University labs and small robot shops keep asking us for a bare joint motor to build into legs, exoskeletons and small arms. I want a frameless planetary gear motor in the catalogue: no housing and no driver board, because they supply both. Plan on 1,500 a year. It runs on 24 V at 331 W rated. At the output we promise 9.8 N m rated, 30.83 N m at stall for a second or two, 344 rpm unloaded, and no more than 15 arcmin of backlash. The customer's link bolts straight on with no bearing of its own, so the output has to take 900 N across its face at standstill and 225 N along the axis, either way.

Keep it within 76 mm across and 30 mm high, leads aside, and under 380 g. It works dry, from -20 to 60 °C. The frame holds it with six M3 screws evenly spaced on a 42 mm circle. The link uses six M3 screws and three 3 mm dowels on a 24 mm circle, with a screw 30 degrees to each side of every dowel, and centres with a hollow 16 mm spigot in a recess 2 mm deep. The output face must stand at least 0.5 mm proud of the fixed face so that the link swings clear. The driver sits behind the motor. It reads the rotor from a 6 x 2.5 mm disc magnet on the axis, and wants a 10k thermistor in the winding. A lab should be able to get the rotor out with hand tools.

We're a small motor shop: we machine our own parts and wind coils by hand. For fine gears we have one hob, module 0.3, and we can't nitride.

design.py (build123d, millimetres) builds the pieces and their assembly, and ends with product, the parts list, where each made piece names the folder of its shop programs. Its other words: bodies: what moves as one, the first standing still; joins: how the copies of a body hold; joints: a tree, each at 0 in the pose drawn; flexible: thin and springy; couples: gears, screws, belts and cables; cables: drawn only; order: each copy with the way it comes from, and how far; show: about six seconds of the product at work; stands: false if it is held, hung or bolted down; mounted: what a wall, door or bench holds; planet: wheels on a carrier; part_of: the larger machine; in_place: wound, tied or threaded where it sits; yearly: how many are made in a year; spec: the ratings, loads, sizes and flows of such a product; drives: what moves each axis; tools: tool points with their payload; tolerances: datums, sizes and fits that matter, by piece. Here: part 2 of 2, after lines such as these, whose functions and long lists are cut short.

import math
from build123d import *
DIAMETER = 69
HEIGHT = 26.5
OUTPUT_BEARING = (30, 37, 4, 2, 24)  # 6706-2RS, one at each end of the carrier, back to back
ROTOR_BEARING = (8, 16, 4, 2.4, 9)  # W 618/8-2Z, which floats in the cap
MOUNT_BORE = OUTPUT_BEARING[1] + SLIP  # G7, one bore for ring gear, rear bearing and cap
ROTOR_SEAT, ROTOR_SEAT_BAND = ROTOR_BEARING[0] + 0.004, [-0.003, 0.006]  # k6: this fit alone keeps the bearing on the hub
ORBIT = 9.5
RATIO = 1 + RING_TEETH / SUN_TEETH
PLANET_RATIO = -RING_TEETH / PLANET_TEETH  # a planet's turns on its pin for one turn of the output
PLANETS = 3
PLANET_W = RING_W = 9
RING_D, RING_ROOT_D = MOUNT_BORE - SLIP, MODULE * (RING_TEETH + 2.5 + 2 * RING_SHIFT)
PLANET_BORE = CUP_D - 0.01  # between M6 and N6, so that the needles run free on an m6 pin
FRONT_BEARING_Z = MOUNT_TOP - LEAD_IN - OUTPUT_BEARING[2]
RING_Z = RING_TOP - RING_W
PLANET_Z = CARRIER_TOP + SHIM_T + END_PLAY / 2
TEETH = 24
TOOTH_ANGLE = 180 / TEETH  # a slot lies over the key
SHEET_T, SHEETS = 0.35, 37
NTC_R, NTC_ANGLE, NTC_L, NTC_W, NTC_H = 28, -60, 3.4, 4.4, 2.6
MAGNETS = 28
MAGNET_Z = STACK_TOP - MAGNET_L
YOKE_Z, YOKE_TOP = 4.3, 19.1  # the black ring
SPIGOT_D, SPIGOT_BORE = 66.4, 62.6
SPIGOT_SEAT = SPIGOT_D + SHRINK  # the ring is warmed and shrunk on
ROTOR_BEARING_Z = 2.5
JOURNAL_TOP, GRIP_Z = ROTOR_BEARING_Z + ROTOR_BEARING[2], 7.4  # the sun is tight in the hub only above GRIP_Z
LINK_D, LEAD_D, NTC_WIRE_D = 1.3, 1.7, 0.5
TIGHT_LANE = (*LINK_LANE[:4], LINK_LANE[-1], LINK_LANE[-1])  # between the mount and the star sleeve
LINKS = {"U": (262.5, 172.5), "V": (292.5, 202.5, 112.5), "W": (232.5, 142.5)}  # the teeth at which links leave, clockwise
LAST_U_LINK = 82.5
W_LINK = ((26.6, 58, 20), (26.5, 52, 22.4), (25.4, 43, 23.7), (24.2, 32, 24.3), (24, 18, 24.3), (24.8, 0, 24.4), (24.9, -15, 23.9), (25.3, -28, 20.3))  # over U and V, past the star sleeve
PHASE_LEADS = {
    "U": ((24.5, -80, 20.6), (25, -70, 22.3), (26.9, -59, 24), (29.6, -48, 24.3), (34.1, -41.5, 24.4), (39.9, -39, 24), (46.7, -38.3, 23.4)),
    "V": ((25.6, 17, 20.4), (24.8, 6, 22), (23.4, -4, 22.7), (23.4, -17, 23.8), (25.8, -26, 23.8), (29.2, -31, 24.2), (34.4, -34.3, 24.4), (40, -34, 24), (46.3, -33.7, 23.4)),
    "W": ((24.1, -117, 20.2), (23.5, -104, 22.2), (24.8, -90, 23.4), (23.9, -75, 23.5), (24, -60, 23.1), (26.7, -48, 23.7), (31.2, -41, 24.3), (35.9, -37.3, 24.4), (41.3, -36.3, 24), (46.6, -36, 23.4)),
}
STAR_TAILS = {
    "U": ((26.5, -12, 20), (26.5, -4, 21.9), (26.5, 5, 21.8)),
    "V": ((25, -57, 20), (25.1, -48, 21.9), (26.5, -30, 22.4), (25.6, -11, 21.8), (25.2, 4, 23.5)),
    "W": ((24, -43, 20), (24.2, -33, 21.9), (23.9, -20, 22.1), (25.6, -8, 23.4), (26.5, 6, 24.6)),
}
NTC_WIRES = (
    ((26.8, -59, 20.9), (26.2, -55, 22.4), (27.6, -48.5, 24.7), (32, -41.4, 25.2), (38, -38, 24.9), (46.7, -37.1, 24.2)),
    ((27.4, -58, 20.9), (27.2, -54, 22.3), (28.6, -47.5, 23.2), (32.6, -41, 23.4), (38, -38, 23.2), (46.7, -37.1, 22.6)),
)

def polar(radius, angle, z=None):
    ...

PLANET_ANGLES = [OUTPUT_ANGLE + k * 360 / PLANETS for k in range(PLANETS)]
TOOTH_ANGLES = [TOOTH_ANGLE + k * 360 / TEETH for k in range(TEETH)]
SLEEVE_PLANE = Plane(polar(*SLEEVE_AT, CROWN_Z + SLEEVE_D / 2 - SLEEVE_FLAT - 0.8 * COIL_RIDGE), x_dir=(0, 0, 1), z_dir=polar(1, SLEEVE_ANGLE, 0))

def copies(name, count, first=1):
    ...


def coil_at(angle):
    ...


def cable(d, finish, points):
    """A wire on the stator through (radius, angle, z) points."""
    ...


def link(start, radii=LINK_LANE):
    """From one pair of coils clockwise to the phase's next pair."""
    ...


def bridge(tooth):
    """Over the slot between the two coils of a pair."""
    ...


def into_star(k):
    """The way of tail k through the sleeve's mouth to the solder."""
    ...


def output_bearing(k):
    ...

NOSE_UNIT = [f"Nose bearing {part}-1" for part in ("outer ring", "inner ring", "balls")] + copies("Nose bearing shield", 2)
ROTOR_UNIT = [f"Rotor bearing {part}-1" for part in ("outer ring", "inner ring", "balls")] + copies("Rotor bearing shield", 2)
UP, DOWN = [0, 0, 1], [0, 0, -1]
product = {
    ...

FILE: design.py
    "joins": [
        ["Ring gear-1", "Mount-1", "glue"],  # retaining compound for 175 C, 1.8 MPa at stall; it beds the dogs too, which alone would bear 150 MPa
        ["Rear cap-1", "Mount-1", "glue"],  # light thread locker; tightened to 6 N m on the rear bearing's outer ring
        *[[sheet, "Mount-1", "glue"] for sheet in copies("Lamination", SHEETS)],
        *[[f"Lamination-{k}", f"Lamination-{k + 1}", "glue"] for k in range(1, SHEETS)],  # bonding varnish
        *[[coil, f"Lamination-{SHEETS}", "tie"] for coil in copies("Coil", TEETH)],  # wound round the whole stack and varnished
        ["Insulating washer-1", "Mount-1", "glue"],
        ["Star sleeve-1", "Star point-1", "press"],  # shrunk on with hot air
        ["Star sleeve-1", coil_at(22.5), "glue"],
        ["Thermistor-1", coil_at(NTC_ANGLE + TOOTH_ANGLE), "glue"],
        ["Output bearing outer ring-1", "Mount-1", "press"],
        *[[ring, "Mount-1", "glue"] for ring in copies("Output bearing outer ring", 2)],  # retaining compound, of the grade that can be pulled apart
        *[[f"Output bearing seal-{k + 1}", f"Output bearing outer ring-{k // 2 + 1}", "press"] for k in range(4)],
        ["Output bearing inner ring-1", "Output flange-1", "press"],
        ["Output bearing inner ring-2", "Carrier plate-1", "press"],
        ["Nose bearing outer ring-1", "Output flange-1", "press"],
        ["Nose bearing outer ring-1", "Output flange-1", "glue"],  # retaining compound: warm aluminium lets go of the fit
        *[[pin, "Output flange-1", how] for pin in copies("Planet pin", PLANETS) for how in ("press", "glue")],
        *[[f"Needle cup-{k}", f"Planet-{k}", "press"] for k in range(1, PLANETS + 1)],
        *[[screw, "Output flange-1", "glue"] for screw in copies("Carrier screw", PLANETS)],  # thread locker
        ["Rotor bearing inner ring-1", "Rotor plate-1", "press"],
        ["Sun-1", "Rotor plate-1", "press"],
        ["Sun-1", "Rotor plate-1", "glue"],  # retaining compound beds the pilot and the serration's flanks
        ["Circlip-1", "Sun-1", "snap"],  # without it the rotor slides out to the rear, and the cap lies open
        ["Rotor ring-1", "Rotor plate-1", "press"],  # shrunk on
        ["Encoder magnet-1", "Rotor plate-1", "glue"],
        *[[magnet, "Rotor ring-1", "glue"] for magnet in copies("Magnet", MAGNETS)],  # north and south in turn
        *[[magnet, "Rotor plate-1", "glue"] for magnet in copies("Magnet", MAGNETS)],  # their feet are bedded on the spigot, and key the ring to it
    ],
    "joints": [
        {"name": "output", "type": "hinge", "on": "stator", "moves": "carrier", "at": [0, 0, FRONT_BEARING_Z + OUTPUT_BEARING[2] / 2], "axis": UP},
        {"name": "rotor", "type": "hinge", "on": "stator", "moves": "rotor", "at": [0, 0, ROTOR_BEARING_Z + ROTOR_BEARING[2] / 2], "axis": UP},
        *[{"name": f"planet {k}", "type": "hinge", "on": "carrier", "moves": f"planet {k}", "at": polar(ORBIT, a, PLANET_Z + PLANET_W / 2), "axis": UP} for k, a in enumerate(PLANET_ANGLES, 1)],
    ],
    "couples": [
        *[{"follows": f"planet {k}", "drive": "output", "ratio": PLANET_RATIO, "between": [f"Planet-{k}", "Ring gear-1"], "planet": True} for k in range(1, PLANETS + 1)],
        {"follows": "rotor", "drive": "output", "ratio": RATIO, "between": ["Sun-1", "Planet-1"], "planet": True},
    ],
    # At 20 C, with gears of 95 %, 56 turns a phase give 348 rpm at 24 V, 10.4 N m at 13.8 A, and the stall torque at 43 A, for seconds only.
    "drives": [{"joint": "output", "by": ["Coil-1", "Magnet-1"], "rated": 9.8, "peak": 30.83, "speed": 344 * 6, "brake": False}],
    "tools": [{"on": "Output flange-1", "at": [0, 0, HEIGHT], "payload_kg": 23}],  # 225 N along the axis
    # Supply: one rail, the three phases of the buyer's driver: 24 V, 13.8 A rated and 43 A at stall, on leads of 1 mm2.
    # The leads are the winding's own strands in clear sleeves, varnished down, with no plug.
    # The host clamps them clear of the rotor, guards the rotor, and takes the heat off the mount.
    # The driver has the fuse and the stop circuit. Each phase runs from its lead through eight coils to the star point.
    # Thermistor: two wires to the driver's 3.3 V divider, under 1 mA. The encoder chip is the driver's; there is no brake.
    "cables": [
        *[cable(LEAD_D, "#e6a282 plastic", way) for way in PHASE_LEADS.values()],
        *[cable(LINK_D, "copper", bridge(tooth)) for tooth in TOOTH_ANGLES[::2]],
        *[cable(LINK_D, "copper", link(start)) for starts in LINKS.values() for start in starts],
        cable(LINK_D, "copper", link(LAST_U_LINK, TIGHT_LANE)),
        cable(LINK_D, "copper", W_LINK),
        *[cable(LINK_D, "copper", [*way, *into_star(k)]) for k, way in enumerate(STAR_TAILS.values())],
        *[cable(NTC_WIRE_D, "#e0405a plastic", way) for way in NTC_WIRES],
    ],
    "order": [
        {"group": "stator", "steps": [
            *[{"put": [sheet], "from": UP, "travel": 5} for sheet in copies("Lamination", SHEETS)],
            {"put": copies("Coil", TEETH)[::2], "in_place": "wound"},
            {"put": copies("Coil", TEETH)[1::2], "in_place": "wound"},
            {"group": "star", "steps": [{"put": ["Star point-1"]}, {"put": ["Star sleeve-1"], "from": list(SLEEVE_PLANE.z_dir), "travel": 12}]},
            {"put": ["@star"], "from": UP, "travel": 10},  # soldered and sleeved on the raised tails, then laid down
            {"put": ["Thermistor-1"], "from": UP, "travel": 10}]},
        {"group": "flange", "steps": [
            {"put": ["Output flange-1"]},
            {"put": copies("Planet pin", PLANETS), "from": DOWN, "travel": 15},
            {"put": NOSE_UNIT, "from": UP, "travel": 10},
            {"put": output_bearing(1), "from": DOWN, "travel": 20}]},
        {"group": "carrier plate", "steps": [{"put": ["Carrier plate-1"]}, {"put": output_bearing(2), "from": UP, "travel": 10}]},
        *[{"group": f"planet {k}", "steps": [{"put": [f"Planet-{k}"]}, {"put": [f"Needle cup-{k}", f"Needle cage-{k}"], "from": UP, "travel": 12}]} for k in range(1, PLANETS + 1)],
        {"group": "rotor", "steps": [
            {"put": ["Rotor plate-1"]},
            {"put": ["Rotor ring-1"], "from": UP, "travel": 10},
            {"put": copies("Magnet", MAGNETS), "from": UP, "travel": 15},
            {"put": ["Sun-1"], "from": UP, "travel": 20},
            {"put": ROTOR_UNIT, "from": UP, "travel": 26}]},
        {"put": ["Mount-1"]},
        {"put": ["Ring gear-1"], "from": DOWN, "travel": 22},  # it slides in, and is turned until its dogs drop
        {"put": ["Insulating washer-1"], "from": DOWN, "travel": 22},
        {"put": ["@stator"], "from": DOWN, "travel": 25},
        {"put": ["@flange"], "from": UP, "travel": 22},  # pressed on the bearing's outer ring
        {"put": copies("Shim", PLANETS), "from": DOWN, "travel": 20},
        *[{"put": [f"@planet {k}"], "from": DOWN, "travel": 20} for k in range(1, PLANETS + 1)],  # with 1 g of gear grease, which isn't drawn
        {"put": copies("Shim", PLANETS, PLANETS + 1), "from": DOWN, "travel": 12},
        # The shim's grade: with each bearing's play taken up, gauge from the posts' ends to the ring gear, and from the sockets' floors
        # to the rear bearing's outer ring. The next grade over the gap preloads the pair by up to 0.01, or 80 N.
        {"put": ["Preload shim-1"], "from": DOWN, "travel": 12},
        {"put": ["@carrier plate"], "from": DOWN, "travel": 12},  # its bearing finds the bore, then the pins their holes, and last the posts their sockets
        {"put": copies("Carrier screw", PLANETS), "from": DOWN, "travel": 18},
        {"put": ["Rear cap-1"], "from": DOWN, "travel": 8},
        {"put": ["@rotor"], "from": DOWN, "travel": 28},  # between centres against the magnets' pull, and turned until the sun meshes
        {"put": ["Circlip-1"], "from": UP, "travel": 6},
        {"put": ["Encoder magnet-1"], "from": DOWN, "travel": 6},
    ],
    "tolerances": {
        # The ring stays tight on its spigot down to -20 C
        "Rotor plate": {"features": [{"at": [SPIGOT_SEAT / 2, 0, (YOKE_Z + MAGNET_Z) / 2], "size": "js7"},
                                     {"at": [ROTOR_SEAT / 2, 0, (ROTOR_BEARING_Z + JOURNAL_TOP) / 2], "size": ROTOR_SEAT_BAND}]},
        "Rotor ring": {"features": [{"at": [SPIGOT_D / 2, 0, (YOKE_Z + MAGNET_Z) / 2], "size": "JS7"}]},
        # The ring gear's centre and the needles' play set the backlash
        "Mount": {"features": [{"at": [-MOUNT_BORE / 2, 0, RING_Z], "size": "JS7"}]},
        "Ring gear": {"features": [{"at": [RING_D / 2, 0, RING_Z + RING_W / 2], "size": "h7"}]},
        "Planet": {"features": [{"at": [PLANET_BORE / 2, 0, PLANET_W / 2], "size": "JS6"}]},
    },
    "show": [{"move": {"output": 90}, "seconds": 1.5}, {"move": {"output": -30}, "seconds": 1.5}, {"move": {"output": 360}, "seconds": 3.5, "steady": True}],
    "stands": False,
    "mounted": ["Mount-1"],
    "part_of": "robot limb",
    "spec": {"grams": 319, "size": [DIAMETER, DIAMETER, HEIGHT], "volts": 24, "watts": 331,
             "loads": [{"joint": "output", "newton_metres": 30.83}, {"on": "Output flange-1", "newtons": 900, "way": [1, 0, 0], "at": [0, 0, HEIGHT]},
                       {"on": "Output flange-1", "newtons": 225, "way": UP}, {"on": "Output flange-1", "newtons": 225, "way": DOWN}],
             "mates": [["Mount-1", "PCD 42"], ["Output flange-1", "PCD 24"]]},
}
